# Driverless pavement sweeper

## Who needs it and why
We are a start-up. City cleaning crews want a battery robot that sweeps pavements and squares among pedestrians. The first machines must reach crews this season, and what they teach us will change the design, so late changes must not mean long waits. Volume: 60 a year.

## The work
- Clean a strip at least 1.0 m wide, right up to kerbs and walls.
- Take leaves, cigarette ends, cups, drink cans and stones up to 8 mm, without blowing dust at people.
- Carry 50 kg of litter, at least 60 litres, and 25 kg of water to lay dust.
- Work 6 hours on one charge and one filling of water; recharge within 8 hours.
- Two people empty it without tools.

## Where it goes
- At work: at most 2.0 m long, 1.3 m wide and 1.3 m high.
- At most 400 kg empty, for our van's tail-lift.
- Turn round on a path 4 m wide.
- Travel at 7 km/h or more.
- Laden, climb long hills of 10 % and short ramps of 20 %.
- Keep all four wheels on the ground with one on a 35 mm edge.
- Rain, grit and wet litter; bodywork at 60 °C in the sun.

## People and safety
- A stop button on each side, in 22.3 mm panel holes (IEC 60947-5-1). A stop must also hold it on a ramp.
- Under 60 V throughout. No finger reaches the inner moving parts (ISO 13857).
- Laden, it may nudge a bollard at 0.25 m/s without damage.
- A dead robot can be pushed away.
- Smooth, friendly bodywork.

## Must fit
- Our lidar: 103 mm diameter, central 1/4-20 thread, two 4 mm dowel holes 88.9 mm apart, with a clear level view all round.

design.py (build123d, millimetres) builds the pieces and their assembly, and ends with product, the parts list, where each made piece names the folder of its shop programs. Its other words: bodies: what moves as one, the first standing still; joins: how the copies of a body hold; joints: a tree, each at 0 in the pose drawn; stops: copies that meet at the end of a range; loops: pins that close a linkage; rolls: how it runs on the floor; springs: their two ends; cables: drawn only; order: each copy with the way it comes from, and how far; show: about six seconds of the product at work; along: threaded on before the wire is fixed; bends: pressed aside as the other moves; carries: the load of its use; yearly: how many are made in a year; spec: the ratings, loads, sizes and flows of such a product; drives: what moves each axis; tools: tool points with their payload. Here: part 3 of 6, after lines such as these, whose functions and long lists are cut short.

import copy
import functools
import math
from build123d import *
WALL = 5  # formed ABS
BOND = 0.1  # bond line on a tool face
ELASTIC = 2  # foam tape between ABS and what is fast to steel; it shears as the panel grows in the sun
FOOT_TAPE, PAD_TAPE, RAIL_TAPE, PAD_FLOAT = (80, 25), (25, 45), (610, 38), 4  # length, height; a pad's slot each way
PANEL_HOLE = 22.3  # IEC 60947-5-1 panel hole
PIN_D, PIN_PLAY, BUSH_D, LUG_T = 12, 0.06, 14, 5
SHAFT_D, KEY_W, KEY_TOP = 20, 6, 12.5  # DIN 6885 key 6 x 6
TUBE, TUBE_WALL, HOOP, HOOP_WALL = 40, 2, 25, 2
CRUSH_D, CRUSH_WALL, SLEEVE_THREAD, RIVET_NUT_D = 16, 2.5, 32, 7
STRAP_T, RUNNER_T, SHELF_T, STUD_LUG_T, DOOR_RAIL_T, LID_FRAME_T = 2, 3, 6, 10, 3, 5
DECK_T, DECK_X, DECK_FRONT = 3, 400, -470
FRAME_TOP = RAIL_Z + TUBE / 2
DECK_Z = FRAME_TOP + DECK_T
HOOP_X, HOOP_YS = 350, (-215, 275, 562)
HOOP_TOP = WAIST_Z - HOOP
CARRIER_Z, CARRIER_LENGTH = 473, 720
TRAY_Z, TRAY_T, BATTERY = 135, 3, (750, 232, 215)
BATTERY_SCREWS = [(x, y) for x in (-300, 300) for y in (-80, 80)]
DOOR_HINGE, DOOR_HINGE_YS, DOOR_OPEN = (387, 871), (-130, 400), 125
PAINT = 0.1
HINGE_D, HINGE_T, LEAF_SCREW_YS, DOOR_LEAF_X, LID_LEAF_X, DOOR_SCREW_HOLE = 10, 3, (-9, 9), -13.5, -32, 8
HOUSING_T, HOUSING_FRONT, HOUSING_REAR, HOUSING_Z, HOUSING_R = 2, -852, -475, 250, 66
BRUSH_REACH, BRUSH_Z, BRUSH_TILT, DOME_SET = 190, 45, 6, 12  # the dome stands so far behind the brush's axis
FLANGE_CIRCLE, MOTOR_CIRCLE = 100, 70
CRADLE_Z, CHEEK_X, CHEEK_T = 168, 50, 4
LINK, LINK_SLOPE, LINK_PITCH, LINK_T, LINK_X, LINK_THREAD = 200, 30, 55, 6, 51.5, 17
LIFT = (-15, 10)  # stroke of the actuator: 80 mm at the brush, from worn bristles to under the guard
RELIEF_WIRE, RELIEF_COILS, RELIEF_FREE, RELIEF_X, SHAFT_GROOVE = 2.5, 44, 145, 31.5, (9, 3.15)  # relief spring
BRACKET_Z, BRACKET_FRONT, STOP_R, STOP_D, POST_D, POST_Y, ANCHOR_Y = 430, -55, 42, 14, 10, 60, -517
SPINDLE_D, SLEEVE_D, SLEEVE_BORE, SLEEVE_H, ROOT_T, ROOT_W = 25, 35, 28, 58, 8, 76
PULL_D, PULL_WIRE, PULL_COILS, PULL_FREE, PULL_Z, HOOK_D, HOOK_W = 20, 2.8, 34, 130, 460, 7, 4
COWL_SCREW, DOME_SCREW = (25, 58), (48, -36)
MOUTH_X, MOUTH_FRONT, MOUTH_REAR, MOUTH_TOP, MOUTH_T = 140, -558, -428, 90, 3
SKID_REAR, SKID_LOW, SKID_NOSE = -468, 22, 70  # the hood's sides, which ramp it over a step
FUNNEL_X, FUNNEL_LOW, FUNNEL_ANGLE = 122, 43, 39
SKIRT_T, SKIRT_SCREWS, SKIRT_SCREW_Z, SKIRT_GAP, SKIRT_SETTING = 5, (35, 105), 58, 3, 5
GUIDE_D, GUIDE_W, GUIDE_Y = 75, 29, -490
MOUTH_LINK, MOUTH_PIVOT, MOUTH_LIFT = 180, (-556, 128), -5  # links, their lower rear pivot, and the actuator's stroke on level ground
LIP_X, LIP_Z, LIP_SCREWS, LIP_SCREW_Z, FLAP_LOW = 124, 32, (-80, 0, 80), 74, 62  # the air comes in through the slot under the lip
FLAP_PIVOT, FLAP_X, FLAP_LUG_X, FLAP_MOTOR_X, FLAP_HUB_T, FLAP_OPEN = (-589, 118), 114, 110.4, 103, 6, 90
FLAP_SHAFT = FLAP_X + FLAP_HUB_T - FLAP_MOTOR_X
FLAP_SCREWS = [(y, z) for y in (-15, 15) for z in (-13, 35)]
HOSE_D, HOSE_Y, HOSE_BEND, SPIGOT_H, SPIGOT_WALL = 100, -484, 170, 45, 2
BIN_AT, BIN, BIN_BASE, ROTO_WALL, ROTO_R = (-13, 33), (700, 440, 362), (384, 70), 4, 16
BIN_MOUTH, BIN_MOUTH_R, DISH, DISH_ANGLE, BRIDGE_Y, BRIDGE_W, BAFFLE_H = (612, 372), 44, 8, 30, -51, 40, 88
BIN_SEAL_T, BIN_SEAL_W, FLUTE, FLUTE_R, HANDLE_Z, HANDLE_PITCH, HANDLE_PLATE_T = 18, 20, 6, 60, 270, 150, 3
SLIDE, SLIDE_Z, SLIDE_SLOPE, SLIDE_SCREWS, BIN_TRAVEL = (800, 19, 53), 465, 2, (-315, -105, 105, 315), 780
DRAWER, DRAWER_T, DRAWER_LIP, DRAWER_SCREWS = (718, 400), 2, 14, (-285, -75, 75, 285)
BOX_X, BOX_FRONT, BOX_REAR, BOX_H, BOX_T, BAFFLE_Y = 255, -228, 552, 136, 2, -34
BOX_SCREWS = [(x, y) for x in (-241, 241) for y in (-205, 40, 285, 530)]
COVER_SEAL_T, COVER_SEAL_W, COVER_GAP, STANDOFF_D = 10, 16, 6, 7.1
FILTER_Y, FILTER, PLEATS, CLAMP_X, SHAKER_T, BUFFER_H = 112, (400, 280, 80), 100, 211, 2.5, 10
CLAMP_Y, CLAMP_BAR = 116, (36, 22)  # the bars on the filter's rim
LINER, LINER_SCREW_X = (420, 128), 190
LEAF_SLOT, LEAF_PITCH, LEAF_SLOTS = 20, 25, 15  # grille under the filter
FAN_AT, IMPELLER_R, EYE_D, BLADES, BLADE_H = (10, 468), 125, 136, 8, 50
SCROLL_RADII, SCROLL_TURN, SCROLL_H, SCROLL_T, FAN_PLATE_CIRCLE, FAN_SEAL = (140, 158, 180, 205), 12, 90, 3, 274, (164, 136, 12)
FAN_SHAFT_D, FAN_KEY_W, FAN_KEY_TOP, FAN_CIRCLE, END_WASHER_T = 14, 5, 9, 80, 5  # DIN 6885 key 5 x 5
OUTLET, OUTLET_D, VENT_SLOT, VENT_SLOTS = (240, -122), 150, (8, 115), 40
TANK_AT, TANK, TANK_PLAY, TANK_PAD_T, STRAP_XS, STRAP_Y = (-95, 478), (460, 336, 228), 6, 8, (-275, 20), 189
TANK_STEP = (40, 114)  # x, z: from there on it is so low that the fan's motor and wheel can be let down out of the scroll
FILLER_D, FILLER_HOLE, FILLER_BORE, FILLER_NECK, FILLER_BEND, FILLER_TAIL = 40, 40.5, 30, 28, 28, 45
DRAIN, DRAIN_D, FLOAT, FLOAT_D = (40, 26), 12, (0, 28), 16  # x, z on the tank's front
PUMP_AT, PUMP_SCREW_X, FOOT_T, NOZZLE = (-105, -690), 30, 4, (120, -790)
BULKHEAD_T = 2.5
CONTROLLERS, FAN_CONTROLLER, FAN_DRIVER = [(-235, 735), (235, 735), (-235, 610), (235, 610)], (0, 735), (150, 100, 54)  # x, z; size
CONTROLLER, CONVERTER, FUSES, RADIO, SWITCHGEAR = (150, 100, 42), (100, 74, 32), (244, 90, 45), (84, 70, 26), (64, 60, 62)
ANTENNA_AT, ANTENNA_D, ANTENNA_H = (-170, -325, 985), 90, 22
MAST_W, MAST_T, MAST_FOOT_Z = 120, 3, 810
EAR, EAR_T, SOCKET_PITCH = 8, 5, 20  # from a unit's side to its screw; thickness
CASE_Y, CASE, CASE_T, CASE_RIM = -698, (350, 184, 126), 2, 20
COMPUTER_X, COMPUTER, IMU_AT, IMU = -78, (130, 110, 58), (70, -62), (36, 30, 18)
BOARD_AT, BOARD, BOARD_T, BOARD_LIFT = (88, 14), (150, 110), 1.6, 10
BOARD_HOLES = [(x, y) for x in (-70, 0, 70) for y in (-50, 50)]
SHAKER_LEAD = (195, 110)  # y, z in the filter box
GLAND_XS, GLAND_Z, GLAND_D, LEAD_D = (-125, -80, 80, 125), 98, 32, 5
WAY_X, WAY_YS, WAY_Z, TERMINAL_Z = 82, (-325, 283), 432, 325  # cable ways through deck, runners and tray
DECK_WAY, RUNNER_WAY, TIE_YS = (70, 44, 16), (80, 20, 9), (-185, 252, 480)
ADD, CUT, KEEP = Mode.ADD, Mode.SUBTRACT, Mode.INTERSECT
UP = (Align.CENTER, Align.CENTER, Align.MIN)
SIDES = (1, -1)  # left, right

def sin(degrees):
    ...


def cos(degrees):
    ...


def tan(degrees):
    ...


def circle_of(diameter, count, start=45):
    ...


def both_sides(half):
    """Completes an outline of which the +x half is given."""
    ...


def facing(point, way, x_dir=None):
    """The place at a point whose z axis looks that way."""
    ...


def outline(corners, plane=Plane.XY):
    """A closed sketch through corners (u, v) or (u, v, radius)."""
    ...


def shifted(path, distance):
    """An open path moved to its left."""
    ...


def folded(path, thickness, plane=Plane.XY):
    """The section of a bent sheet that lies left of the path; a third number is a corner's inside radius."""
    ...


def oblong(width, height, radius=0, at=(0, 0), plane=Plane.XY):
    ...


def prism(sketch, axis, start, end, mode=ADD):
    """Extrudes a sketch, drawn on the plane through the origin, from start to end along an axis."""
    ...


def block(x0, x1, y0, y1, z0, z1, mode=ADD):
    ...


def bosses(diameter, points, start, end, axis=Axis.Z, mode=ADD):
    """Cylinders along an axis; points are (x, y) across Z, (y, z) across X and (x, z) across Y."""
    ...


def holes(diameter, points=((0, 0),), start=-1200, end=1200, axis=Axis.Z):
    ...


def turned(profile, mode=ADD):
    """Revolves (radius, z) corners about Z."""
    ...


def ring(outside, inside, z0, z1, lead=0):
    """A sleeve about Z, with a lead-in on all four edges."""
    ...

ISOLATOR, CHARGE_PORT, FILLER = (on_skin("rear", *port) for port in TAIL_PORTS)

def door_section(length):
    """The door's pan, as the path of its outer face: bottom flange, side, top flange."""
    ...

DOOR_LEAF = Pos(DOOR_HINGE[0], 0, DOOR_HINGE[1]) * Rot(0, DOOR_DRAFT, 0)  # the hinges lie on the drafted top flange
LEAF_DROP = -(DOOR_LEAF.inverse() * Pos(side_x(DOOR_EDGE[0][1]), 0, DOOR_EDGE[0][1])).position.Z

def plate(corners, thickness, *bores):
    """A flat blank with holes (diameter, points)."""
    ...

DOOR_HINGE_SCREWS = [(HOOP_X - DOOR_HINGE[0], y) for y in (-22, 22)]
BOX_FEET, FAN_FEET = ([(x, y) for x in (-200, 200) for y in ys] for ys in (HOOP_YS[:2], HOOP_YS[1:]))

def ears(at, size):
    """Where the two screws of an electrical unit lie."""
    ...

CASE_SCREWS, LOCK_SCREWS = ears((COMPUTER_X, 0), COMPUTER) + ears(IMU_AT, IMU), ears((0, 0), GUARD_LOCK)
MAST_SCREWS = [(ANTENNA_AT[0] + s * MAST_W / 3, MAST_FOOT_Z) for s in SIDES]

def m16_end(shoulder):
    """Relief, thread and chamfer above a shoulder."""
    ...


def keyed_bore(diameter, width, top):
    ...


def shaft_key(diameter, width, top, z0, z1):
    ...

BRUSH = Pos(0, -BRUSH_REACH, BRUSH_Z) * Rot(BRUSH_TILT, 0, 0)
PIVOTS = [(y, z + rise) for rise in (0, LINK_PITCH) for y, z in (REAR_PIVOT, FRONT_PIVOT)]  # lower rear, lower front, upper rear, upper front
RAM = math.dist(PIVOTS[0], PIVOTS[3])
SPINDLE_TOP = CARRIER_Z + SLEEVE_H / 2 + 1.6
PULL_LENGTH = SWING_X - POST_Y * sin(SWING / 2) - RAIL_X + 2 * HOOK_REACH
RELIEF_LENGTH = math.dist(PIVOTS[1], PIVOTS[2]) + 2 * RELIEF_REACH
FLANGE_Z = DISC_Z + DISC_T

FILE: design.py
def make_swing_spindle():
    r, collar, top = SPINDLE_D / 2 - 0.03, CARRIER_Z - SLEEVE_H / 2 - 1.7 - BRACKET_Z, SPINDLE_TOP - BRACKET_Z
    with BuildPart() as spindle:
        turned([(0, -10), (r - 1, -10), (r, -9), (r, ROOT_T), (SLEEVE_D / 2, ROOT_T), (SLEEVE_D / 2, collar), (r, collar), (r, top - 1), (r - 0.3, top),
                *m16_end(top)])
    return spindle.part


def make_stop_pin():
    with BuildPart() as pin:
        bosses(STOP_D, [(0, 0)], 0, CARRIER_Z - BRACKET_Z)
    return pin.part


def hook_post(foot):
    """z = 0 is the groove for the spring's hook."""
    r, root, half = POST_D / 2, HOOK_D / 2, HOOK_W / 2
    with BuildPart() as post:
        turned([(0, foot), (r - 0.5, foot), (r, foot + 0.5), (r, -half), (root, -half), (root, half), (r, half), (r, 11), (r - 1, 12), (0, 12)])
    return post.part


def make_spring_post():
    return hook_post(BRACKET_Z - PULL_Z)


def make_spring_anchor():
    return hook_post(FRAME_TOP - PULL_Z)


def tension_spring(wire, length):
    eyes = [(0, z) for z in ((PULL_D - wire) / 2, length - (PULL_D - wire) / 2)]
    with BuildPart() as spring:
        ring(PULL_D, PULL_D - 2 * wire, PULL_D - 2 * wire, length - PULL_D + 2 * wire)
        bosses(PULL_D - 0.2, eyes, -wire / 2, wire / 2, Axis.Y)
        holes(PULL_D - 2 * wire, eyes, axis=Axis.Y)
        block(-PULL_D, PULL_D, -PULL_D, PULL_D, 0, length, KEEP)
    return spring.part


def make_swing_spring():
    return tension_spring(PULL_WIRE, PULL_LENGTH)


def make_relief_spring():
    return tension_spring(RELIEF_WIRE, RELIEF_LENGTH)


def flat_link(length, width):
    with BuildPart() as link:
        with BuildSketch():
            SlotCenterToCenter(length, width)
            with GridLocations(length, 0, 2, 1):
                Circle(5, mode=CUT)
        extrude(amount=LINK_T)
    return link.part


def make_parallel_link():
    return flat_link(LINK, 28)


def make_mouth_link():
    return flat_link(MOUTH_LINK, 24)


def make_link_shaft():
    r, end = (PIN_D - PIN_PLAY) / 2, LINK_X + LINK_T - 0.3
    root, near, far = SHAFT_GROOVE[0] / 2, RELIEF_X - SHAFT_GROOVE[1] / 2, RELIEF_X + SHAFT_GROOVE[1] / 2
    half = [(r, near), (root, near), (root, far), (r, far),  # groove for a spring's hook
            (r, LINK_X - 0.3), (r - 0.3, LINK_X), (4.96, LINK_X), (4.96, end - 0.5), (4.5, end), (0, end)]
    with BuildPart() as shaft:
        turned([(x, -z) for x, z in reversed(half)] + half)
        for s in SIDES:
            holes(6, start=s * end, end=s * (end - LINK_THREAD))
    return shaft.part


def make_eye_spacer():
    with BuildPart() as spacer:
        ring(17, PIN_D + 0.2, 12.2, CHEEK_X - 8.5, 0.4)
    return spacer.part


def make_motor_cradle():
    pivots = [tuple((BRUSH.inverse() * Pos(0, *p)).position)[1:] for p in PIVOTS[1::2]]
    y, z = pivots[1]
    with BuildPart() as cradle:
        prism(folded(both_sides([(-CHEEK_X, 280), (-CHEEK_X, CRADLE_Z)]), CHEEK_T, Plane.XZ), Axis.Y, -15, y + 19)
        prism(outline([(-15, 160), (y + 19, 160), (y + 19, z + 19, 16), (y - 12, z + 19, 16), (-15, CRADLE_Z + 26, 4)], Plane.YZ), Axis.X, -60, 60, KEEP)
        prism(outline(both_sides([(40, -42, 20), (40, -10)])), Axis.Z, CRADLE_Z, CRADLE_Z + CHEEK_T)
        holes(BUSH_D, pivots, axis=Axis.X)
        holes(50)
        holes(6.6, circle_of(MOTOR_CIRCLE, 4))
        holes(4, [(s * COWL_SCREW[0], COWL_SCREW[1] + DOME_SET) for s in SIDES])
    return cradle.part


def make_brush_motor():
    z = CRADLE_Z + CHEEK_T
    with BuildPart() as case:
        turned([(12.55, z - 3), (24.85, z - 3), (24.85, z), (40, z), (40, z + 56), (36, z + 58), (38, z + 60), (38, z + 116), (30, z + 118),
                (30, z + 128, 3), (0, z + 128), (0, z + 40), (12.55, z + 40)])
        holes(6, circle_of(MOTOR_CIRCLE, 4), z, z + 14)
    return case.part


def make_brush_shaft():
    with BuildPart() as shaft:
        turned([(0, FLANGE_Z - 3), (9, FLANGE_Z - 3), (9.99, FLANGE_Z - 2), (9.99, 160), (12.5, 160), (12.5, CRADLE_Z + 43.9), (0, CRADLE_Z + 43.9)])
        shaft_key(SHAFT_D, KEY_W, KEY_TOP, 124, 156)
        holes(8, start=0, end=FLANGE_Z + 14)
    return shaft.part


def make_brush_flange():
    z = FLANGE_Z
    with BuildPart() as flange:
        turned([(10.5, z - 4), (19.5, z - 4), (20, z - 3.5), (20, z), (58.5, z), (59, z + 0.5), (59, z + 13), (58, z + 14), (22, z + 14), (22, 159),
                (21, 160), (10.5, 160), (10, 159.5), (10, z - 3.5)])
        keyed_bore(SHAFT_D, KEY_W, KEY_TOP)
        holes(8, circle_of(FLANGE_CIRCLE, 4))
    return flange.part


ROD_TAIL, ROD_COLLAR = RAM - 110, 5


def make_lift_actuator():
    """z runs from the rear eye along the rod; the motor lies at -y. Its nut only pushes: the rod is free to run out ahead of it."""
    with BuildPart() as case:
        prism(oblong(42, 82, 20, (0, -19)), Axis.Z, 16, 46)
        block(-12, 12, -11, 11, 0, 16)
        bosses(22, [(0, 0)], -12, 12, Axis.X)
        bosses(34, [(0, 0)], 46, 134)
        bosses(34, [(0, -38)], 46, 102)
        holes(28.2, start=44, end=ROD_TAIL + ROD_COLLAR + LIFT[1])
        holes(24.1, start=44, end=140)
        holes(PIN_D + 0.1, axis=Axis.X)
    return case.part


def make_lift_nut():
    with BuildPart() as nut:
        bosses(28.1, [(0, 0)], ROD_TAIL - 10, ROD_TAIL)
    return nut.part


def make_lift_rod():
    with BuildPart() as rod:
        turned([(0, ROD_TAIL), (14, ROD_TAIL), (14, ROD_TAIL + ROD_COLLAR), (12, ROD_TAIL + ROD_COLLAR), (12, RAM + 12, 3), (0, RAM + 12)])
        holes(PIN_D + 0.1, [(0, RAM)], axis=Axis.X)
    return rod.part


# ---------------------------------------------------------------- suction mouth
MOUTH_DROP = (MOUTH_LINK ** 2 + LINK_PITCH ** 2 - (RAM + MOUTH_LIFT) ** 2) / (2 * LINK_PITCH)  # the links trail, so that a blow lifts the mouth
HANGER_PIVOT = (MOUTH_PIVOT[0] - math.sqrt(MOUTH_LINK ** 2 - MOUTH_DROP ** 2), MOUTH_PIVOT[1] + MOUTH_DROP)
MOUTH_PIVOTS = [(y, z + rise) for rise in (0, LINK_PITCH) for y, z in (HANGER_PIVOT, MOUTH_PIVOT)]
THROAT_R = HOSE_D / 2 - SPIGOT_WALL
# The inside of each leg of the funnel: x along it, y up, z outward.
FUNNEL_LEGS = {s: facing((s * FUNNEL_X, MOUTH_FRONT, 0), (s * cos(FUNNEL_ANGLE), sin(FUNNEL_ANGLE), 0), (-sin(FUNNEL_ANGLE), s * cos(FUNNEL_ANGLE), 0))
               for s in SIDES}
FUNNEL_SCREWS = [leg * Pos(s * x, SKIRT_SCREW_Z) for s, leg in FUNNEL_LEGS.items() for x in SKIRT_SCREWS]


def make_mouth():
    ramp = MOUTH_FRONT + SKID_NOSE - SKID_LOW
    with BuildPart() as mouth:
        prism(folded(both_sides([(MOUTH_X, SKID_LOW), (MOUTH_X, MOUTH_TOP)]), MOUTH_T, Plane.XZ), Axis.Y, MOUTH_FRONT, SKID_REAR)
        prism(outline([(MOUTH_FRONT, MOUTH_TOP), (MOUTH_FRONT, SKID_NOSE, 10), (ramp, SKID_LOW, 20), (SKID_REAR, SKID_LOW, 20), (SKID_REAR, MOUTH_TOP)],
                      Plane.YZ), Axis.X, -MOUTH_X, MOUTH_X, KEEP)
        prism(outline(both_sides([(75, SKID_REAR), (35, MOUTH_REAR, 20)])), Axis.Z, MOUTH_TOP - MOUTH_T, MOUTH_TOP)
        holes(2 * THROAT_R, [(0, HOSE_Y)])
        holes(8.4, [(GUIDE_Y, GUIDE_D / 2)], axis=Axis.X)
    return mouth.part


def funnel_section(grow, thickness):
    """A V that closes round the back of the throat, so far outside the funnel's inner face."""
    apex = (0, MOUTH_FRONT + FUNNEL_X / tan(FUNNEL_ANGLE))
    left, middle, right = shifted([(-FUNNEL_X, MOUTH_FRONT), apex, (FUNNEL_X, MOUTH_FRONT)], grow)
    return folded([left, (*middle, THROAT_R + grow), right], thickness)


def make_mouth_funnel():
    with BuildPart() as funnel:
        prism(funnel_section(0, MOUTH_T), Axis.Z, FUNNEL_LOW, MOUTH_TOP - MOUTH_T)
        with Locations(*FUNNEL_SCREWS):
            Cylinder(5.5 / 2, 20, mode=CUT)
    return funnel.part


def make_side_skirt():
    """One strip round both sides and the back; slots let it be set down as it wears."""
    with BuildPart() as skirt:
        prism(funnel_section(MOUTH_T, SKIRT_T), Axis.Z, SKIRT_GAP, SKIRT_SCREW_Z + 10 + SKIRT_SETTING)
        with BuildSketch(*FUNNEL_SCREWS):
            SlotCenterToCenter(2 * SKIRT_SETTING, 5.5, rotation=90)
        extrude(amount=20, mode=CUT)
    return skirt.part


def make_cross_skirt():
    return plate(both_sides([(LIP_X, LIP_Z, 2), (LIP_X, MOUTH_TOP, 2)]), SKIRT_T, (5.5, [(x, LIP_SCREW_Z) for x in LIP_SCREWS]))


def clamp_strip(screws):
    middle, half = (screws[0] + screws[-1]) / 2, (screws[-1] - screws[0]) / 2 + 22
    return plate(both_sides([(half, -10, 2), (half, 10, 2)]), STRAP_T, (5.5, [(x - middle, 0) for x in screws]))


def make_side_clamp_strip():
    return clamp_strip(SKIRT_SCREWS)


def make_cross_clamp_strip():
    return clamp_strip(LIP_SCREWS)


def make_mouth_hanger():
    y, top = MOUTH_PIVOT[0], MOUTH_PIVOT[1] + LINK_PITCH + 15
    return plate([(MOUTH_FRONT + 2, MOUTH_TOP), (y + 34, MOUTH_TOP), (y + 15, top, 14), (y - 15, top, 14), (y - 15, MOUTH_TOP + 26, 14)], CHEEK_T,
                 (BUSH_D, MOUTH_PIVOTS[1::2]))


def make_link_hanger():
    (y, z), top = HANGER_PIVOT, HOUSING_Z - DECK_T
    return plate([(y - 14, z - 16, 14), (y + 14, z - 16, 14), (y + 45, top), (y - 45, top)], CHEEK_T, (BUSH_D, MOUTH_PIVOTS[::2]))


def make_guide_wheel():
    r = GUIDE_D / 2
    with BuildPart() as wheel:
        turned([(7.05, 2), (14, 2), (16, 8), (r - 12, 8), (r - 10, 2), (r, 2, 5), (r, GUIDE_W - 2, 5), (r - 10, GUIDE_W - 2), (r - 12, GUIDE_W - 8),
                (16, GUIDE_W - 8), (14, GUIDE_W - 2), (7.05, GUIDE_W - 2)])
    return wheel.part


def make_guide_wheel_hub():
    return make_washer(14, 8.1, GUIDE_W)


def make_spigot():
    return make_washer(HOSE_D, 2 * THROAT_R, SPIGOT_H)


def make_mouth_spigot():
    return make_spigot()


FLAP_Y = MOUTH_FRONT - SKIRT_T  # shut, its lip lies on the hood, which takes a blow in place of the gears


def make_mouth_flap():
    y, z = FLAP_PIVOT
    with BuildPart() as flap:
        prism(folded(both_sides([(FLAP_X, y - 20), (FLAP_X, FLAP_Y)]), MOUTH_T), Axis.Z, FLAP_LOW, z + 20)
        prism(outline([(FLAP_Y + 1, FLAP_LOW), (FLAP_Y + 1, MOUTH_TOP), (y + 9, MOUTH_TOP), (y + 9, z + 11, 8), (y - 11, z + 11, 10),
                       (y - 11, MOUTH_TOP + 10, 10), (y + 9, FLAP_LOW)], Plane.YZ), Axis.X, -200, 200, KEEP)
        holes(5.5, [(x, LIP_SCREW_Z) for x in LIP_SCREWS], axis=Axis.Y)
        holes(8.2, [FLAP_PIVOT], axis=Axis.X)
        block(FLAP_X - MOUTH_T, FLAP_X, y - 5, y + 5, z + 3.05, z + 5)  # flat for the motor's D shaft
    return flap.part


def make_flap_hub():
    """Lengthens the flat on which the motor's D shaft bears."""
    with BuildPart() as hub:
        ring(20, 8.2, 0, FLAP_HUB_T)
        block(-5, 5, 3.05, 5, 0, FLAP_HUB_T)
    return hub.part


def flap_lug(top):
    y = FLAP_PIVOT[0]
    return [(y - 22, MOUTH_TOP + 4, 8), (MOUTH_FRONT, MOUTH_TOP + 4), (MOUTH_FRONT, MOUTH_TOP), (MOUTH_FRONT + 32, MOUTH_TOP),
            (MOUTH_FRONT + 32, MOUTH_TOP + 14, 4), (y + 24, MOUTH_TOP + 28, 6), (y + 24, top, 4), (y - 22, top, 4)]


def make_flap_motor_lug():
    y, z = FLAP_PIVOT
    return plate(flap_lug(z + 43), MOUTH_T, (14, [FLAP_PIVOT]), (4.5, [(y + u, z + v) for u, v in FLAP_SCREWS]))


def make_flap_idle_lug():
    return plate(flap_lug(FLAP_PIVOT[1] + 14), STUD_LUG_T, (6, [FLAP_PIVOT]))


def make_flap_motor():
    with BuildPart() as case:
        prism(oblong(40, 58, 3, (0, 11)), Axis.Z, -33, 0)
        bosses(13, [(0, 0)], 0, 1)
        bosses(31.5, [(0, -16.5)], 40, 92, Axis.Y)
        holes(8.1, start=-31, end=2)
        holes(4, FLAP_SCREWS, -6, 0)
    return case.part


def make_flap_shaft():
    with BuildPart() as shaft:
        turned([(0, -30.9), (4, -30.9), (4, FLAP_SHAFT - 0.4), (3.6, FLAP_SHAFT), (0, FLAP_SHAFT)])
        block(-5, 5, 3, 5, 3, FLAP_SHAFT, CUT)
    return shaft.part


def make_flap_spacer():
    """Fills the idle side's shoulder, so that the flap's cheek runs between it and the lug with 1 mm of end play."""
    return make_washer(14, 8.2, FLAP_HUB_T)


CUFF_Z, HOSE_FOOT, INLET_Z = MOUTH_TOP + 6, MOUTH_TOP + SPIGOT_H + 6, HOOP_TOP + BOX_H / 2


def make_suction_hose():
    r, straight = HOSE_D / 2, INLET_Z - HOSE_BEND - HOSE_FOOT
    ribs = [(r + 1.5 + 2.5 * (k % 2), 10 + k * 10) for k in range(int(straight - 20) // 10)]
    with BuildPart() as hose:
        turned([(r, 0), (r + 3, 0), (r + 3, 5), *ribs, (r + 3, straight - 5), (r + 3, straight), (r, straight)])
        revolve(hose.faces().sort_by(Axis.Z)[-1], Axis((0, HOSE_BEND, straight), (-1, 0, 0)), 90)
        extrude(hose.faces().sort_by(Axis.Y)[-1], amount=BOX_FRONT - 6 - HOSE_Y - HOSE_BEND)
    return hose.part


def make_hose_cuff():
    """The hose's lower end, which rides with the mouth."""
    return make_washer(HOSE_D + 6, HOSE_D, HOSE_FOOT - CUFF_Z)


def worm_clip(diameter):
    with BuildPart() as clamp:
        ring(diameter + 1.6, diameter, -6, 6)
        block(diameter / 2 + 0.2, diameter / 2 + 11, -10, 10, -6, 6)
    return clamp.part


def make_hose_clamp():
    return worm_clip(HOSE_D + 6)


# ---------------------------------------------------------------- bin, filter box and fan
BIN_TOP = Plane((0, 0, BIN[2]), x_dir=(cos(SLIDE_SLOPE), 0, sin(SLIDE_SLOPE)), z_dir=(-sin(SLIDE_SLOPE), 0, cos(SLIDE_SLOPE)))  # level in the robot
BRIDGE_FRONT, BRIDGE_REAR = BRIDGE_Y - BRIDGE_W / 2, BRIDGE_Y + BRIDGE_W / 2
BAFFLE_SCREWS = [(x, BRIDGE_REAR - 10) for x in (-220, 0, 220)]  # behind the seal's cross bar
HANDLE_SCREWS = both_sides([(HANDLE_PITCH / 2, 0)])


def bin_mouth(grow, plane=Plane.XY):
    return oblong(BIN_MOUTH[0] + 2 * grow, BIN_MOUTH[1] + 2 * grow, BIN_MOUTH_R + grow, plane=plane)


def bin_openings(half_width, half_length, bar_front, bar_rear, radius, bar_radius=None, plane=Plane.XY):
    """The bin's mouth, divided by a bar: litter drops in before it, and the air leaves behind it."""
    return [outline(both_sides([(half_width, *front), (half_width, *rear)]), plane)
            for front, rear in (((-half_length, radius), (bar_front, bar_radius or radius)), ((bar_rear, bar_radius or radius), (half_length, radius)))]


def bin_dishes(grow, plane):
    x, y = (size / 2 + grow for size in BIN_MOUTH)
    return bin_openings(x, y, BRIDGE_FRONT - 6 + grow, BRIDGE_REAR + 6 - grow, BIN_MOUTH_R + grow, plane=plane)


@functools.cache
def bin_body(depth):
    """Its base steps in between the slides, and each side has two flutes.

    Each window lies in a dish whose rim leads the seal on; the bridge between them is level with the rim, and bears the seal's cross bar.
    """
    x, y, base, step = BIN[0] / 2 - depth, BIN[1] / 2, BIN_BASE[0] / 2, BIN_BASE[1]
    side = shifted([(base, depth), (base, step), (y, step + y - base), (y, BIN[2] + 30)], depth)
    flutes = [(u * BIN[0] / 6, s * (y + FLUTE_R - FLUTE)) for u in SIDES for s in SIDES]
    with BuildPart() as body:
        prism(outline(both_sides([side[0], (*side[1], 20 + depth), (*side[2], 24 - depth), side[3]]), Plane.YZ), Axis.X, -x, x)
        split(bisect_by=BIN_TOP.offset(-depth), keep=Keep.BOTTOM)
        fillet([e for e in body.edges() if e.bounding_box().size.X < x or not step / 2 < e.center().Z < 2 * step], ROTO_R - depth)
        for rims in zip(*[bin_dishes(depth * tan(DISH_ANGLE / 2) - sunk / tan(DISH_ANGLE), BIN_TOP.offset(-depth - sunk)) for sunk in (-2, DISH)]):
            loft(rims, ruled=True, mode=CUT)
        fillet([e for e in body.edges() if e.center().Z > HANDLE_Z and abs(e.center().X) < x - 30 and abs(e.center().Y) < y - 25], 12)
        holes(2 * (FLUTE_R + depth), flutes, 0, HANDLE_Z)
        with Locations(*[(*flute, HANDLE_Z) for flute in flutes]):
            Cone(FLUTE_R + depth, FLUTE_R + depth - 10, 40, align=UP, mode=CUT)
    return body.part


def bin_windows():
    x, y = (size / 2 - DISH / tan(DISH_ANGLE) - 7 for size in BIN_MOUTH)
    return bin_openings(x, y, BRIDGE_FRONT, BRIDGE_REAR, 28)


def make_litter_bin():
    with BuildPart() as tub:
        add(bin_body(0))
        add(bin_body(ROTO_WALL), mode=CUT)
        for window in bin_windows():
            prism(window, Axis.Z, HANDLE_Z, BIN[2] + 30, CUT)
        with Locations(*[BIN_TOP.location * Pos(x, y) for x, y in BAFFLE_SCREWS]):
            Cylinder(5.5 / 2, 20, mode=CUT)
        holes(6.6, [(y, HANDLE_Z) for y, _ in HANDLE_SCREWS], axis=Axis.X)
    return tub.part

def make_bin_baffle():
    """Hangs under the bridge: the air must turn under it, and drops its litter."""
    with BuildPart() as baffle:
        prism(folded([(BRIDGE_REAR, 0), (BRIDGE_FRONT, 0), (BRIDGE_FRONT, -BAFFLE_H)], BOX_T, Plane.YZ), Axis.X, -280, 280)
        holes(5.5, BAFFLE_SCREWS)
    return baffle.part


def make_bin_handle():
    x = HANDLE_PITCH / 2
    with BuildPart() as handle:
        prism(outline(both_sides([(x + 10, 0), (x + 10, 36, 18)]), Plane.XZ), Axis.Y, -14, 14)
        prism(outline(both_sides([(x - 10, 0), (x - 10, 26, 8)]), Plane.XZ), Axis.Y, -14, 14, CUT)
        holes(6, HANDLE_SCREWS, 0, 12)
    return handle.part


def make_handle_plate():
    x = HANDLE_PITCH / 2 + 20
    return plate(both_sides([(x, -35, 8), (x, 35, 8)]), HANDLE_PLATE_T, (6.6, HANDLE_SCREWS))


def make_bin_drawer():
    x, y, corner = DRAWER[0] / 2, DRAWER[1] / 2, 2 * DRAWER_T + 1
    with BuildPart() as drawer:
        prism(folded(both_sides([(-y, SLIDE[2]), (-y, 0)]), DRAWER_T, Plane.YZ), Axis.X, corner - x, x - corner)
        prism(folded(both_sides([(-x, DRAWER_LIP), (-x, 0)]), DRAWER_T, Plane.XZ), Axis.Y, corner - y, y - corner)
        holes(5.5, [(k, SLIDE[2] / 2) for k in DRAWER_SCREWS], axis=Axis.Y)
    return drawer.part


def make_slide_rail():
    """The fixed member; z looks toward the drawer."""
    x, thick, half = SLIDE[0] / 2, SLIDE[1], SLIDE[2] / 2
    with BuildPart() as rail:
        block(-x, x, -half, half, 0, thick - 3)
        block(-x, x, 2 - half, half - 2, 2, thick, CUT)
        holes(5.5, [(k, 0) for k in SLIDE_SCREWS])
    return rail.part


def make_slide_runner():
    """The moving members, with holes through which the rail is screwed on."""
    x, thick, half = SLIDE[0] / 2, SLIDE[1], SLIDE[2] / 2 - 2.05
    with BuildPart() as runner:
        block(-x, x, -half, half, 6, thick)
        holes(11, [(k, 0) for k in SLIDE_SCREWS])
        holes(5, SLIDE_THREADS)
    return runner.part


SLIDE_THREADS = [(k + s * BIN_AT[0], 0) for k in DRAWER_SCREWS for s in SIDES]


def make_bin_runner():
    """Carries a slide, which falls toward the door, so that the bin sinks from its seal as it is drawn."""
    line = Pos(0, 0, SLIDE_Z - DECK_Z) * Rot(0, SLIDE_SLOPE, 0)
    screws = [(line * Pos(k, 0, SLIDE[2] / 2)).position for k in SLIDE_SCREWS]
    with BuildPart() as runner:
        prism(folded([(-26, 0), (0, 0), (0, 110)], RUNNER_T, Plane.YZ), Axis.X, -335, 335)
        holes(RIVET_NUT_D, [(p.X, p.Z) for p in screws], axis=Axis.Y)
        for s in SIDES:
            prism(oblong(*RUNNER_WAY, (s * WAY_X, WAY_Z - DECK_Z), Plane.XZ), Axis.Y, -10, 10, CUT)
    return runner.part


def make_stop_angle():
    with BuildPart() as stop:
        prism(folded([(-28, 0), (0, 0), (0, 95)], DECK_T, Plane.XZ), Axis.Y, -30, 30)
    return stop.part


def make_bin_collar():
    """Widens the filter box's floor to the bin's mouth."""
    with BuildPart() as collar:
        prism(bin_mouth(BIN_SEAL_W + 4), Axis.Z, -BOX_T, 0)
        for window in bin_openings(BOX_X - 25, BIN_MOUTH[1] / 2, BRIDGE_FRONT, BRIDGE_FRONT + BIN_SEAL_W + 4, 20):
            prism(window, Axis.Z, -BOX_T, 0, CUT)
    return collar.part


def make_bin_seal():
    """A frame with a cross bar, which shuts the way over the bin's bridge."""
    x, y = (size / 2 for size in BIN_MOUTH)
    with BuildPart() as seal:
        prism(bin_mouth(BIN_SEAL_W), Axis.Z, -BIN_SEAL_T, 0)
        for window in bin_openings(x, y, BRIDGE_FRONT + 2, BRIDGE_FRONT + 2 + BIN_SEAL_W, BIN_MOUTH_R, 4):
            prism(window, Axis.Z, -BIN_SEAL_T, 0, CUT)
        fillet(seal.faces().sort_by(Axis.Z)[0].edges(), BIN_SEAL_W / 2 - 1)
    return seal.part


CLAMP_STUDS = both_sides([(CLAMP_X, FILTER_Y + s * CLAMP_Y) for s in SIDES])
BOX_STUDS = both_sides([(CLAMP_X, FILTER_Y)]) + CLAMP_STUDS
LINER_Z = BOX_T + LINER[1] / 2
LINER_SCREWS = both_sides([(LINER_SCREW_X, LINER_Z + k - sum(SKIRT_SCREWS) / 2) for k in SKIRT_SCREWS])


def make_filter_box():
    with BuildPart() as box:
        prism(folded(both_sides([(28 - BOX_X, BOX_H), (-BOX_X, BOX_H), (-BOX_X, 0)]), BOX_T, Plane.XZ), Axis.Y, BOX_FRONT, BOX_REAR)
        prism(oblong(430, 100, 20, (0, BAFFLE_Y - 55)), Axis.Z, 0, BOX_T, CUT)  # litter drops into the bin
        with BuildSketch(), Locations((0, FILTER_Y - 10)), GridLocations(LEAF_PITCH, 118, LEAF_SLOTS, 2):
            RectangleRounded(LEAF_SLOT, 112, 3)
        extrude(amount=BOX_T, mode=CUT)
        for diameter, points in ((EYE_D, [FAN_AT]), (5.5, BOX_FEET), (6, BOX_STUDS)):
            holes(diameter, points, 0, BOX_T)
        holes(9, [SHAKER_LEAD], -BOX_X, 0, Axis.X)
        holes(STANDOFF_D, BOX_SCREWS, BOX_H - BOX_T, BOX_H)
    return box.part


def box_wall(*bores):
    x, top = BOX_X - BOX_T, BOX_H - BOX_T
    return plate(both_sides([(x, BOX_T, 3), (x, top, 3), (BOX_X - 28.2, top), (BOX_X - 28.2, BOX_H)]), BOX_T, *bores)


def make_box_wall():
    return box_wall()


def make_partition_wall():
    return box_wall((5.5, LINER_SCREWS))


def make_wear_liner():
    """Takes the inlet's jet of grit off the partition, and is changed when it has worn thin."""
    x = LINER[0] / 2
    return plate(both_sides([(x, BOX_T, 4), (x, BOX_T + LINER[1], 4)]), SKIRT_T, (5.5, LINER_SCREWS))


def make_inlet_wall():
    return box_wall((HOSE_D - 4, [(0, BOX_H / 2)]))


COVER_FRONT, COVER_REAR, BAFFLE_MIDDLE = BOX_FRONT + (BOX_T - COVER_SEAL_W) / 2, BOX_REAR + (COVER_SEAL_W - BOX_T) / 2, BAFFLE_Y - BOX_T / 2
COVER = both_sides([(BOX_X - 2, COVER_FRONT, 4), (BOX_X - 2, COVER_REAR, 4)])
CHAMBERS = [both_sides([(BOX_X - 26, front, 4), (BOX_X - 26, rear, 4)])  # before and behind the filter
            for front, rear in ((COVER_FRONT + COVER_SEAL_W, BAFFLE_MIDDLE - COVER_SEAL_W / 2), (BAFFLE_MIDDLE + COVER_SEAL_W / 2, COVER_REAR - COVER_SEAL_W))]


def make_box_cover():
    return plate(COVER, BOX_T, (5.5, BOX_SCREWS))


def make_cover_seal():
    with BuildPart() as seal:
        add(plate(COVER, COVER_SEAL_T, (STANDOFF_D, BOX_SCREWS)))
        for chamber in CHAMBERS:
            prism(outline(chamber), Axis.Z, 0, COVER_SEAL_T, CUT)
    return seal.part


def make_panel_filter():
    x, y, z = FILTER
    pleats = [(16 - x / 2 + k * (x - 32) / (2 * PLEATS), 4 + (z - 24) * (k % 2)) for k in range(2 * PLEATS + 1)]
    with BuildPart() as panel:
        prism(oblong(x, y, 6), Axis.Z, 0, z)
        prism(oblong(x - 34, y - 30), Axis.Z, 0, z, CUT)
        prism(outline(pleats + [(u, v + 20) for u, v in reversed(pleats)], Plane.XZ), Axis.Y, 10 - y / 2, y / 2 - 10)
    return panel.part


def make_filter_clamp():
    """An angle along the filter's rim, drawn hard down by two wing nuts."""
    y, (width, height) = FILTER[1] / 2, CLAMP_BAR
    with BuildPart() as bar:
        prism(folded([(y - width, 0), (y, 0), (y, height)], SHAKER_T, Plane.YZ), Axis.X, -CLAMP_X - 12, CLAMP_X + 12)
        holes(7, both_sides([(CLAMP_X, CLAMP_Y)]))
    return bar.part


SHAKER_SCREWS = [(-36, 0), (36, 0)]


def make_shaker_frame():
    """Lies on the filter's rim and on the tips of its pleats, held down through two rubber buffers."""
    with BuildPart() as frame:
        prism(oblong(2 * CLAMP_X + 28, 150, 12), Axis.Z, 0, SHAKER_T)
        for s in SIDES:
            prism(oblong(135, 110, 10, (s * 120, 0)), Axis.Z, 0, SHAKER_T, CUT)
        holes(8, both_sides([(CLAMP_X, 0)]))
        holes(5.5, SHAKER_SCREWS)
    return frame.part


def footed_motor(diameter, length, screw_x):
    with BuildPart() as motor:
        prism(oblong(2 * screw_x + 16, 50, 5), Axis.Z, 0, FOOT_T)
        block(-12, 12, -25, 25, FOOT_T, 12)
        bosses(diameter, [(0, diameter / 2 + 5)], -length / 2, length / 2, Axis.Y)
        bosses(diameter + 6, [(0, diameter / 2 + 5)], length / 2 - 22, length / 2, Axis.Y)
        holes(5.5, [(s * screw_x, 0) for s in SIDES])
    return motor.part


def make_shaker_motor():
    return footed_motor(40, 100, SHAKER_SCREWS[1][0])


def make_fan_end_washer():
    return make_washer(26, 6.6, END_WASHER_T)


def make_brush_end_washer():
    return make_washer(32, 9, END_WASHER_T)


FAN_PLATE_SCREWS = circle_of(FAN_PLATE_CIRCLE, 6, 30)


def scroll_line(grow):
    """The outer face of the scroll's wall, from the tongue round the wheel and round the outlet."""
    right, rear, left, front = (r + grow for r in SCROLL_RADII)
    round_outlet = front + OUTLET[1]
    end, tongue = OUTLET[0] + round_outlet, OUTLET[1] + round_outlet
    return [(right, tongue), (right, rear, right - 2), (-left, rear, rear + 5), (-left, -front, left + 3), (end, -front, round_outlet - 5),
            (end, tongue, round_outlet - 5)]


def make_scroll_wall():
    (x, y), *path = scroll_line(0)
    with BuildPart() as wall:
        prism(folded([(x, y + BOND), *path, (x - BOX_T, y)], BOX_T), Axis.Z, 0, SCROLL_H)
    return wall.part


def make_scroll_floor():
    return plate(scroll_line(7), SCROLL_T, (2 * IMPELLER_R + 4, [(0, 0)]), (OUTLET_D - 2 * SPIGOT_WALL, [OUTLET]), (RIVET_NUT_D, FAN_PLATE_SCREWS))


def make_scroll_top():
    return plate([(-222, -208, 10), (215, -208, 30), (350, -135, 50), (350, -30, 50), (215, 110, 20), (110, 164, 30), (-222, 164, 10)], SCROLL_T,
                 (EYE_D, [(0, 0)]), (5.5, [(x - FAN_AT[0], y - FAN_AT[1]) for x, y in FAN_FEET]))


def make_fan_plate():
    """Comes off with the motor and the wheel: down over the tank's step, forward into the drawn bin's bay, and out by the right door."""
    with BuildPart() as disc:
        ring(FAN_PLATE_CIRCLE + 18, 50, -SCROLL_T, 0)
        holes(6.6, circle_of(FAN_CIRCLE, 4))
        holes(5.5, FAN_PLATE_SCREWS)
    return disc.part


def make_outlet_spigot():
    return make_washer(OUTLET_D, OUTLET_D - 2 * SPIGOT_WALL, SPIGOT_H)


def make_fan_seal():
    return make_washer(*FAN_SEAL)


def make_fan_collar():
    """Under the filter box; its edge sinks a third into the fan's seal."""
    return make_washer(OUTLET_D, OUTLET_D - 2 * SPIGOT_WALL, HOOP - FAN_SEAL[2] * 2 / 3)


def make_fan_wheel():
    r, eye, low = IMPELLER_R, EYE_D / 2 - 3, 13
    top = low + BLADE_H
    with BuildPart() as wheel:
        turned([(0, 5), (24, 5), (24, low - 2), (r, low - 2), (r, low), (22, low), (16, 30), (0, 30)])
        for k in range(BLADES):
            prism(Rot(0, 0, 360 * k / BLADES) * folded([(eye + 2, 0), (92, -34, 70), (85, -86)], BOX_T), Axis.Z, low, top)
        turned([(eye, top), (r, top), (r, top + 2), (eye + 2, top + 2), (eye + 2, top + 9), (eye, top + 9)])
        keyed_bore(FAN_SHAFT_D, FAN_KEY_W, FAN_KEY_TOP)
    return wheel.part


def make_inlet_ring():
    throat = EYE_D / 2 - 6.5
    with BuildPart() as inlet:
        revolve(folded([(throat + 24, 0), (throat, 0, 5), (throat, -25)], 1.5, Plane.XZ), Axis.Z)
    return inlet.part


def make_fan_motor():
    with BuildPart() as case:
        turned([(9.05, 0), (24.85, 0), (24.85, -3), (58, -3), (58, -17), (53, -19), (53, -112, 6), (0, -112), (0, -60), (9.05, -60)])
        with PolarLocations(54, 18):
            with Locations((0, 0, -60)):
                Box(8, 3, 76)
        holes(6, circle_of(FAN_CIRCLE, 4), -15, -3)
    return case.part


def make_fan_shaft():
    with BuildPart() as shaft:
        turned([(0, -59.9), (9, -59.9), (9, 5), (6.99, 5), (6.99, 28.5), (6.5, 29), (0, 29)])
        shaft_key(FAN_SHAFT_D, FAN_KEY_W, FAN_KEY_TOP, 7, 27)
        holes(6, start=13, end=30)
    return shaft.part


SCROLL_Z = HOOP_TOP - HOOP - SCROLL_T - SCROLL_H


def make_silencer():
    """Hangs on the outlet's spigot. Its end is shut: the filtered air leaves slowly all round its jacket, into the body."""
    r, top, (width, height) = OUTLET_D / 2, SCROLL_Z - 9 - DECK_Z, VENT_SLOT
    with BuildPart() as silencer:
        turned([(0, 2), (r + 15, 2), (r + 15, top - 50), (r + 3, top - 42), (r + 3, top), (r, top), (r, top + 6 - SPIGOT_H), (r - 2, top + 6 - SPIGOT_H),
                (r - 2, 8), (0, 8)])
        with Locations((0, 0, 8), (0, 0, height + 18)), PolarLocations(r + 6, VENT_SLOTS):
            Box(24, width, height, align=UP, mode=CUT)
    return silencer.part


def make_silencer_clamp():
    return worm_clip(OUTLET_D + 6)


# ---------------------------------------------------------------- spray water
FILLER_REACH = (FILLER.origin.Y - TANK_AT[1]) / FILLER.z_dir.Y
FILLER_KNEE = FILLER.offset(-FILLER_REACH).origin  # over the tank's neck
FILLER_X = FILLER_KNEE.X - TANK_AT[0]


def tank_body(depth):
    x, y, z = TANK[0] / 2, TANK[1] / 2, TANK[2]
    with BuildPart() as body:
        step_x, step_z, r = TANK_STEP[0] - depth, TANK_STEP[1] - depth, ROTO_R + 2 - depth
        prism(outline([(depth - x, depth, r), (x - depth, depth, r), (x - depth, step_z, r), (step_x, step_z, ROTO_R + depth), (step_x, z - depth, r),
                       (depth - x, z - depth, r)], Plane.XZ), Axis.Y, depth - y, y - depth)
        fillet([e for end in body.faces().filter_by(Plane.XZ) for e in end.edges()], ROTO_R - depth)
        bosses(FILLER_D - 2 * depth, [(FILLER_X, 0)], z - 10, z + FILLER_NECK - depth)
        fillet([e for e in body.edges().filter_by(GeomType.CIRCLE) if e.length > 90 and e.center().Z < z + 1], 6 + depth)
    return body.part


def make_water_tank():
    with BuildPart() as tank:
        add(tank_body(0))
        add(tank_body(ROTO_WALL), mode=CUT)
        holes(FILLER_BORE, [(FILLER_X, 0)], TANK[2], TANK[2] + 30)
        for diameter, at in ((DRAIN_D, DRAIN), (FLOAT_D, FLOAT)):
            holes(diameter, [at], -TANK[1], 0, Axis.Y)
    return tank.part


FILLER_FOOT = Vector(FILLER_KNEE.X, FILLER_KNEE.Y, DECK_Z + TANK[2] + 7)


def make_filler_hose():
    with BuildPart() as hose:
        with BuildLine():
            FilletPolyline((0, 0, 0), FILLER_KNEE - FILLER_FOOT, FILLER.offset(-15).origin - FILLER_FOOT, radius=FILLER_BEND)
        with BuildSketch():
            Circle(FILLER_D / 2 + 3)
            Circle(FILLER_D / 2, mode=CUT)
        sweep()
    return hose.part


def make_filler_clamp():
    return worm_clip(FILLER_D + 6)


def make_filler_neck():
    r, bore = FILLER_D / 2, FILLER_BORE / 2
    with BuildPart() as neck:
        turned([(r - 2.5, -FILLER_TAIL), (r - 1, -FILLER_TAIL), (r, 2 - FILLER_TAIL), (r, BOND), (30, BOND), (30, ROTO_WALL, 2), (bore, ROTO_WALL), (bore, 0),
                (r - 2.5, 0)])
    return neck.part


def make_float_switch():
    r, barb = FLOAT_D / 2, -ROTO_WALL - 0.2
    with BuildPart() as switch:
        turned([(0, -70), (r - 1, -70, 3), (r - 1, -11), (r + 1.5, barb), (r + 0.6, barb), (r + 0.6, 0), (11, 0), (11, 8), (0, 8)])
    return switch.part


def make_tank_pad():
    with BuildPart() as pad:
        Box(28, 50, TANK_PAD_T, align=UP)
    return pad.part


def make_tank_cap():
    with BuildPart() as cap:
        r, barb = FILLER_BORE / 2, -ROTO_WALL - 0.2
        turned([(0, 0), (r - 3.5, 0), (r - 3.5, -12), (r - 1, -12), (r + 1.5, barb), (r + 0.5, barb), (r + 0.5, 0), (25, 0), (25, 8, 2), (0, 8)])
    return cap.part


def make_tank_outlet():
    with BuildPart() as outlet:
        r, barb = DRAIN_D / 2, -ROTO_WALL - 0.2
        turned([(2, -30), (r - 1, -30), (r - 1, -11), (r + 1.5, barb), (r + 0.6, barb), (r + 0.6, 0), (9, 0), (9, 4), (3, 4), (3, 10), (3.6, 10), (2.8, 14), (2, 14)])
    return outlet.part


def tank_strap(height):
    y = TANK[1] / 2 + TANK_PLAY
    with BuildPart() as strap:
        prism(folded(both_sides([(-STRAP_Y - 12, 0), (-y, 0), (-y, height + TANK_PLAY)]), STRAP_T, Plane.YZ), Axis.X, -14, 14)
        holes(5.5, [(0, s * STRAP_Y) for s in SIDES])
    return strap.part


def make_tank_strap():
    return tank_strap(TANK[2])


def make_low_tank_strap():
    return tank_strap(TANK_STEP[1])


PUMP_END, PUMP_INLET_Z, PUMP_OUTLET = 55, 25, (10, 32)  # ends of the hose tails


def make_water_pump():
    with BuildPart() as pump:
        add(footed_motor(40, 90, PUMP_SCREW_X))
        bosses(6, [(0, PUMP_INLET_Z)], 0, PUMP_END, Axis.Y)
        bosses(4, both_sides([PUMP_OUTLET]), -PUMP_END, 0, Axis.Y)
    return pump.part


def make_spray_nozzle():
    with BuildPart() as nozzle:
        turned([(0.3, -14), (4, -14), (7, -9), (7, 0), (4, 0), (4, 8), (2, 8), (2, 14), (2.5, 14), (1.9, 18), (1.2, 18), (1.2, -10)])
    return nozzle.part


# ---------------------------------------------------------------- electrics
def make_battery():
    x, y, z = BATTERY
    with BuildPart() as pack:
        prism(oblong(x, y, 6), Axis.Z, 0, z)
        holes(8, BATTERY_SCREWS, 0, 16)
        for s in SIDES:
            holes(24, [(s * WAY_X, TERMINAL_Z - TRAY_Z - TRAY_T)], s * y / 2, s * (y / 2 - 10), Axis.Y)  # sockets: plus behind, minus in front
            prism(oblong(110, 32, 10, (0, z - 45), Plane.YZ), Axis.X, s * x / 2, s * (x / 2 - 14), CUT)  # hand holds
    return pack.part


# A socket for each cable
SOCKETS = {CONTROLLER: ("supply", "bus in", "bus out", "first motor", "second motor"), CONVERTER: ("first load", "second load", "supply"),
           FUSES: ("negative", "24 V", "12 V", "right wheels", "brushes", "fan", "steering", "left wheels", "battery", "switched", "contactor", "charger"),
           FAN_DRIVER: ("bus out", "supply", "motor", "bus in"), RADIO: ("supply", "network", "GNSS", "LTE"),
           SWITCHGEAR: ("out", "control", "in"), IMU: ("data",),
           COMPUTER: ("supply", "right camera", "router", "lidar", "front camera", "stereo camera", "depth camera", "radar", "left camera", "board", "inertial unit")}


def socket_at(size, name):
    """The sockets stand in rows from a unit's lower edge."""
    names = SOCKETS[size]
    abreast = min(len(names), size[0] // SOCKET_PITCH)
    row, column = divmod(names.index(name), abreast)
    return (column - (abreast - 1) / 2) * SOCKET_PITCH, 14 - size[1] / 2 + row * SOCKET_PITCH


def unit(size, fins=0):
    """An electrical unit on a foot with two ears, and its keyed sockets."""
    x, y, z = size
    with BuildPart() as case:
        prism(oblong(x + 4 * EAR, min(y, 40), 4), Axis.Z, 0, EAR_T)
        prism(oblong(x, y, 5), Axis.Z, 0, z)
        for k in range(fins):
            block((k + 0.7) * x / (fins + 1) - x / 2, (k + 1.3) * x / (fins + 1) - x / 2, -y / 12, y / 2, z - 10, z, CUT)
        for name in SOCKETS.get(size, ()):
            prism(oblong(16, 14, at=socket_at(size, name)), Axis.Z, z, z + 6)
        holes(5.5, ears((0, 0), size))
    return case.part


def make_motor_controller():
    return unit(CONTROLLER, 12)


def make_fan_controller():
    return unit(FAN_DRIVER, 12)


def make_converter():
    return unit(CONVERTER, 8)


def make_fuse_box():
    return unit(FUSES)


def make_router():
    return unit(RADIO)


def make_antenna():
    r = ANTENNA_D / 2
    with BuildPart() as antenna:
        turned([(0, -16), (10.3, -16), (11, -15.3), (11, 0), (r, 0), (r - 4, ANTENNA_H, 12), (0, ANTENNA_H)])
    return antenna.part


def make_antenna_bracket():
    """Holds the antenna above all metal, close under the plastic lid, and is its ground plane."""
    (x, y, z), wall = ANTENNA_AT, HOOP_YS[0] - HOOP / 2 - BULKHEAD_T
    with BuildPart() as bracket:
        prism(folded([(wall, MAST_FOOT_Z - 18), (wall, MAST_FOOT_Z + 25), (y + MAST_W / 2 + 5, z), (y - MAST_W / 2, z)], MAST_T, Plane.YZ),
              Axis.X, -MAST_W / 2, MAST_W / 2)
        holes(PANEL_HOLE, [(0, y)])
        holes(5.5, [(u - x, v) for u, v in MAST_SCREWS], axis=Axis.Y)
    return bracket.part


def make_contactor():
    return unit(SWITCHGEAR)


ISOLATOR_DEPTH, ISOLATOR_STUDS = 58, both_sides([(14, 0)])


def make_isolator():
    """Behind the tail, with its neck and key through it."""
    with BuildPart() as switch:
        turned([(0, 8 - ISOLATOR_DEPTH), (28, 8 - ISOLATOR_DEPTH, 3), (28, -10), (16, -8), (16, -WALL - 0.15), (11, -WALL - 0.15), (11, 10), (0, 10)])
        bosses(16, ISOLATOR_STUDS, -ISOLATOR_DEPTH, 8 - ISOLATOR_DEPTH)
        prism(oblong(20, 26, 5, (0, 21), Plane.YZ), Axis.X, -3, 3)
    return switch.part


def make_computer():
    return unit(COMPUTER, 11)


def make_inertial_unit():
    return unit(IMU)


def case_outline(grow, radius=0):
    return both_sides([(CASE[0] / 2 + grow, s * (CASE[1] / 2 + grow), radius) for s in (-1, 1)])


CASE_LID_SCREWS = [(k * (CASE[0] + CASE_RIM) / 6, s * (CASE[1] + CASE_RIM) / 2) for k in (-3, -1, 1, 3) for s in SIDES]
CASE_EDGE, CASE_OPENING = case_outline(CASE_RIM, 8), case_outline(-CASE_T - 2, 4)


def make_electronics_case():
    with BuildPart() as case:
        prism(folded(both_sides([(-CASE[1] / 2, CASE[2]), (-CASE[1] / 2, 0)]), CASE_T, Plane.YZ), Axis.X, -CASE[0] / 2, CASE[0] / 2)
        holes(5.5, CASE_SCREWS)
        holes(4.2, [(BOARD_AT[0] + u, BOARD_AT[1] + v) for u, v in BOARD_HOLES])
        holes(GLAND_D, [(u, GLAND_Z) for u in GLAND_XS], 0, CASE[1], Axis.Y)
    return case.part


def make_case_end():
    y = CASE[1] / 2 - CASE_T
    return plate(both_sides([(y, CASE_T, CASE_T), (y, CASE[2])]), CASE_T)


def case_frame(thickness):
    with BuildPart() as frame:
        add(plate(CASE_EDGE, thickness, (STANDOFF_D, CASE_LID_SCREWS)))
        prism(outline(CASE_OPENING), Axis.Z, 0, thickness, CUT)
    return frame.part


def make_case_rim():
    return case_frame(CASE_T)


def make_case_seal():
    return case_frame(COVER_SEAL_T)


def make_case_lid():
    return plate(CASE_EDGE, CASE_T, (5.5, CASE_LID_SCREWS))


GLAND_SEATS = [*circle_of(17, 6, 0), (0, 0)]


def make_cable_gland():
    r = GLAND_D / 2
    with BuildPart() as gland:
        turned([(0, -6), (r + 3, -6, 2), (r + 3, 0), (r, 0), (r, CASE_T), (r + 1.5, CASE_T), (r, CASE_T + 4), (0, CASE_T + 4)])
        holes(LEAD_D, GLAND_SEATS)
    return gland.part


def make_grommet(hole, bore):
    r, lip = hole / 2, hole / 2 + (hole - bore) / 4
    with BuildPart() as grommet:
        turned([(bore / 2, -2), (lip, -2), (lip, 0), (r, 0), (r, CASE_T), (lip, CASE_T), (lip, CASE_T + 2), (bore / 2, CASE_T + 2)])
    return grommet.part


def edge_trim(way, sheet):
    """Lines a cable way of that width, height and corner radius."""
    width, height, radius = way
    with BuildPart() as trim:
        for grow, z0, z1, mode in ((1.5, -2, 0, ADD), (0, 0, sheet, ADD), (1.5, sheet, sheet + 2, ADD), (-3, -2, sheet + 2, CUT)):
            prism(oblong(width + 2 * grow, height + 2 * grow, radius + grow), Axis.Z, z0, z1, mode)
    return trim.part


def make_deck_grommet():
    return edge_trim(DECK_WAY, DECK_T)


def make_runner_grommet():
    return edge_trim(RUNNER_WAY, RUNNER_T)


def make_cable_tie():
    """Round a cant rail and the two cables beside it."""
    half, strap = HOOP / 2, 1.3
    inside = [(half, -half, 4), (half, half, 4), (-half, half, 4), (-31, -2, 4), (-31, -half, 4)]
    outside = [(*p, 4 + strap) for p in shifted(inside[-1:] + inside + inside[:1], -strap)[1:-1]]
    with BuildPart() as tie:
        prism(outline(outside, Plane.XZ), Axis.Y, -2.4, 2.4)
        prism(outline(inside, Plane.XZ), Axis.Y, -2.4, 2.4, CUT)
        block(-36.6, -31, -4, 4, -11, -3)
    return tie.part


def make_safety_board():
    return plate(both_sides([(BOARD[0] / 2, -BOARD[1] / 2), (BOARD[0] / 2, BOARD[1] / 2)]), BOARD_T, (3.2, BOARD_HOLES))


# ---------------------------------------------------------------- hinges, struts and locks
def hinge_base(reach, window, screws):
    """The fixed leaf, a fork round the moving one; the pin lies along y, the leaves at -x"""
    with BuildPart() as leaf:
        block(-reach, 0, -32, 32, -HINGE_T, 0)
        bosses(HINGE_D, [(0, 0)], -32, 32, Axis.Y)
        block(-window, HINGE_D, -15.1, 15.1, -HINGE_D, HINGE_D, CUT)
        bosses(6, [(0, 0)], -20, 20, Axis.Y)
        holes(5.5, screws)
    return leaf.part


def hinge_leaf(reach, under, screw_x):
    with BuildPart() as leaf:
        block(-reach, 0, -15, 15, -under, HINGE_T - under)
        block(-7.5, 0, -15, 15, -under, 0.4 - under, CUT)  # relief for the panel's edge
        bosses(HINGE_D, [(0, 0)], -15, 15, Axis.Y)
        holes(6.06, axis=Axis.Y)
        holes(4.3, [(screw_x, y) for y in LEAF_SCREW_YS])
    return leaf.part


def make_door_hinge():
    return hinge_base(47, 24, DOOR_HINGE_SCREWS)


def make_door_hinge_leaf():
    return hinge_leaf(20, LEAF_DROP - PAINT, DOOR_LEAF_X)


def make_door_rail():
    """Taped into the door's top corner, it spreads the hinges' torque. Their screws clamp on sleeves, round which the door is free to grow."""
    flange, corner, side = shifted(door_section(1)[:1:-1], PAINT - WALL - ELASTIC)
    foot = Vector(corner) + (Vector(side) - Vector(corner)).normalized() * 45
    half = (DOOR_HINGE_YS[1] - DOOR_HINGE_YS[0]) / 2
    with BuildPart() as rail:
        prism(folded([(foot.X, foot.Y), corner, flange], DOOR_RAIL_T, Plane.XZ), Axis.Y, -RAIL_TAPE[0] / 2, RAIL_TAPE[0] / 2)
        with Locations(*[DOOR_LEAF * Pos(DOOR_LEAF_X, s * half + k, -LEAF_DROP - WALL - ELASTIC) for s in SIDES for k in LEAF_SCREW_YS]):
            Cylinder(2, 3 * DOOR_RAIL_T, mode=CUT)
    return rail.part
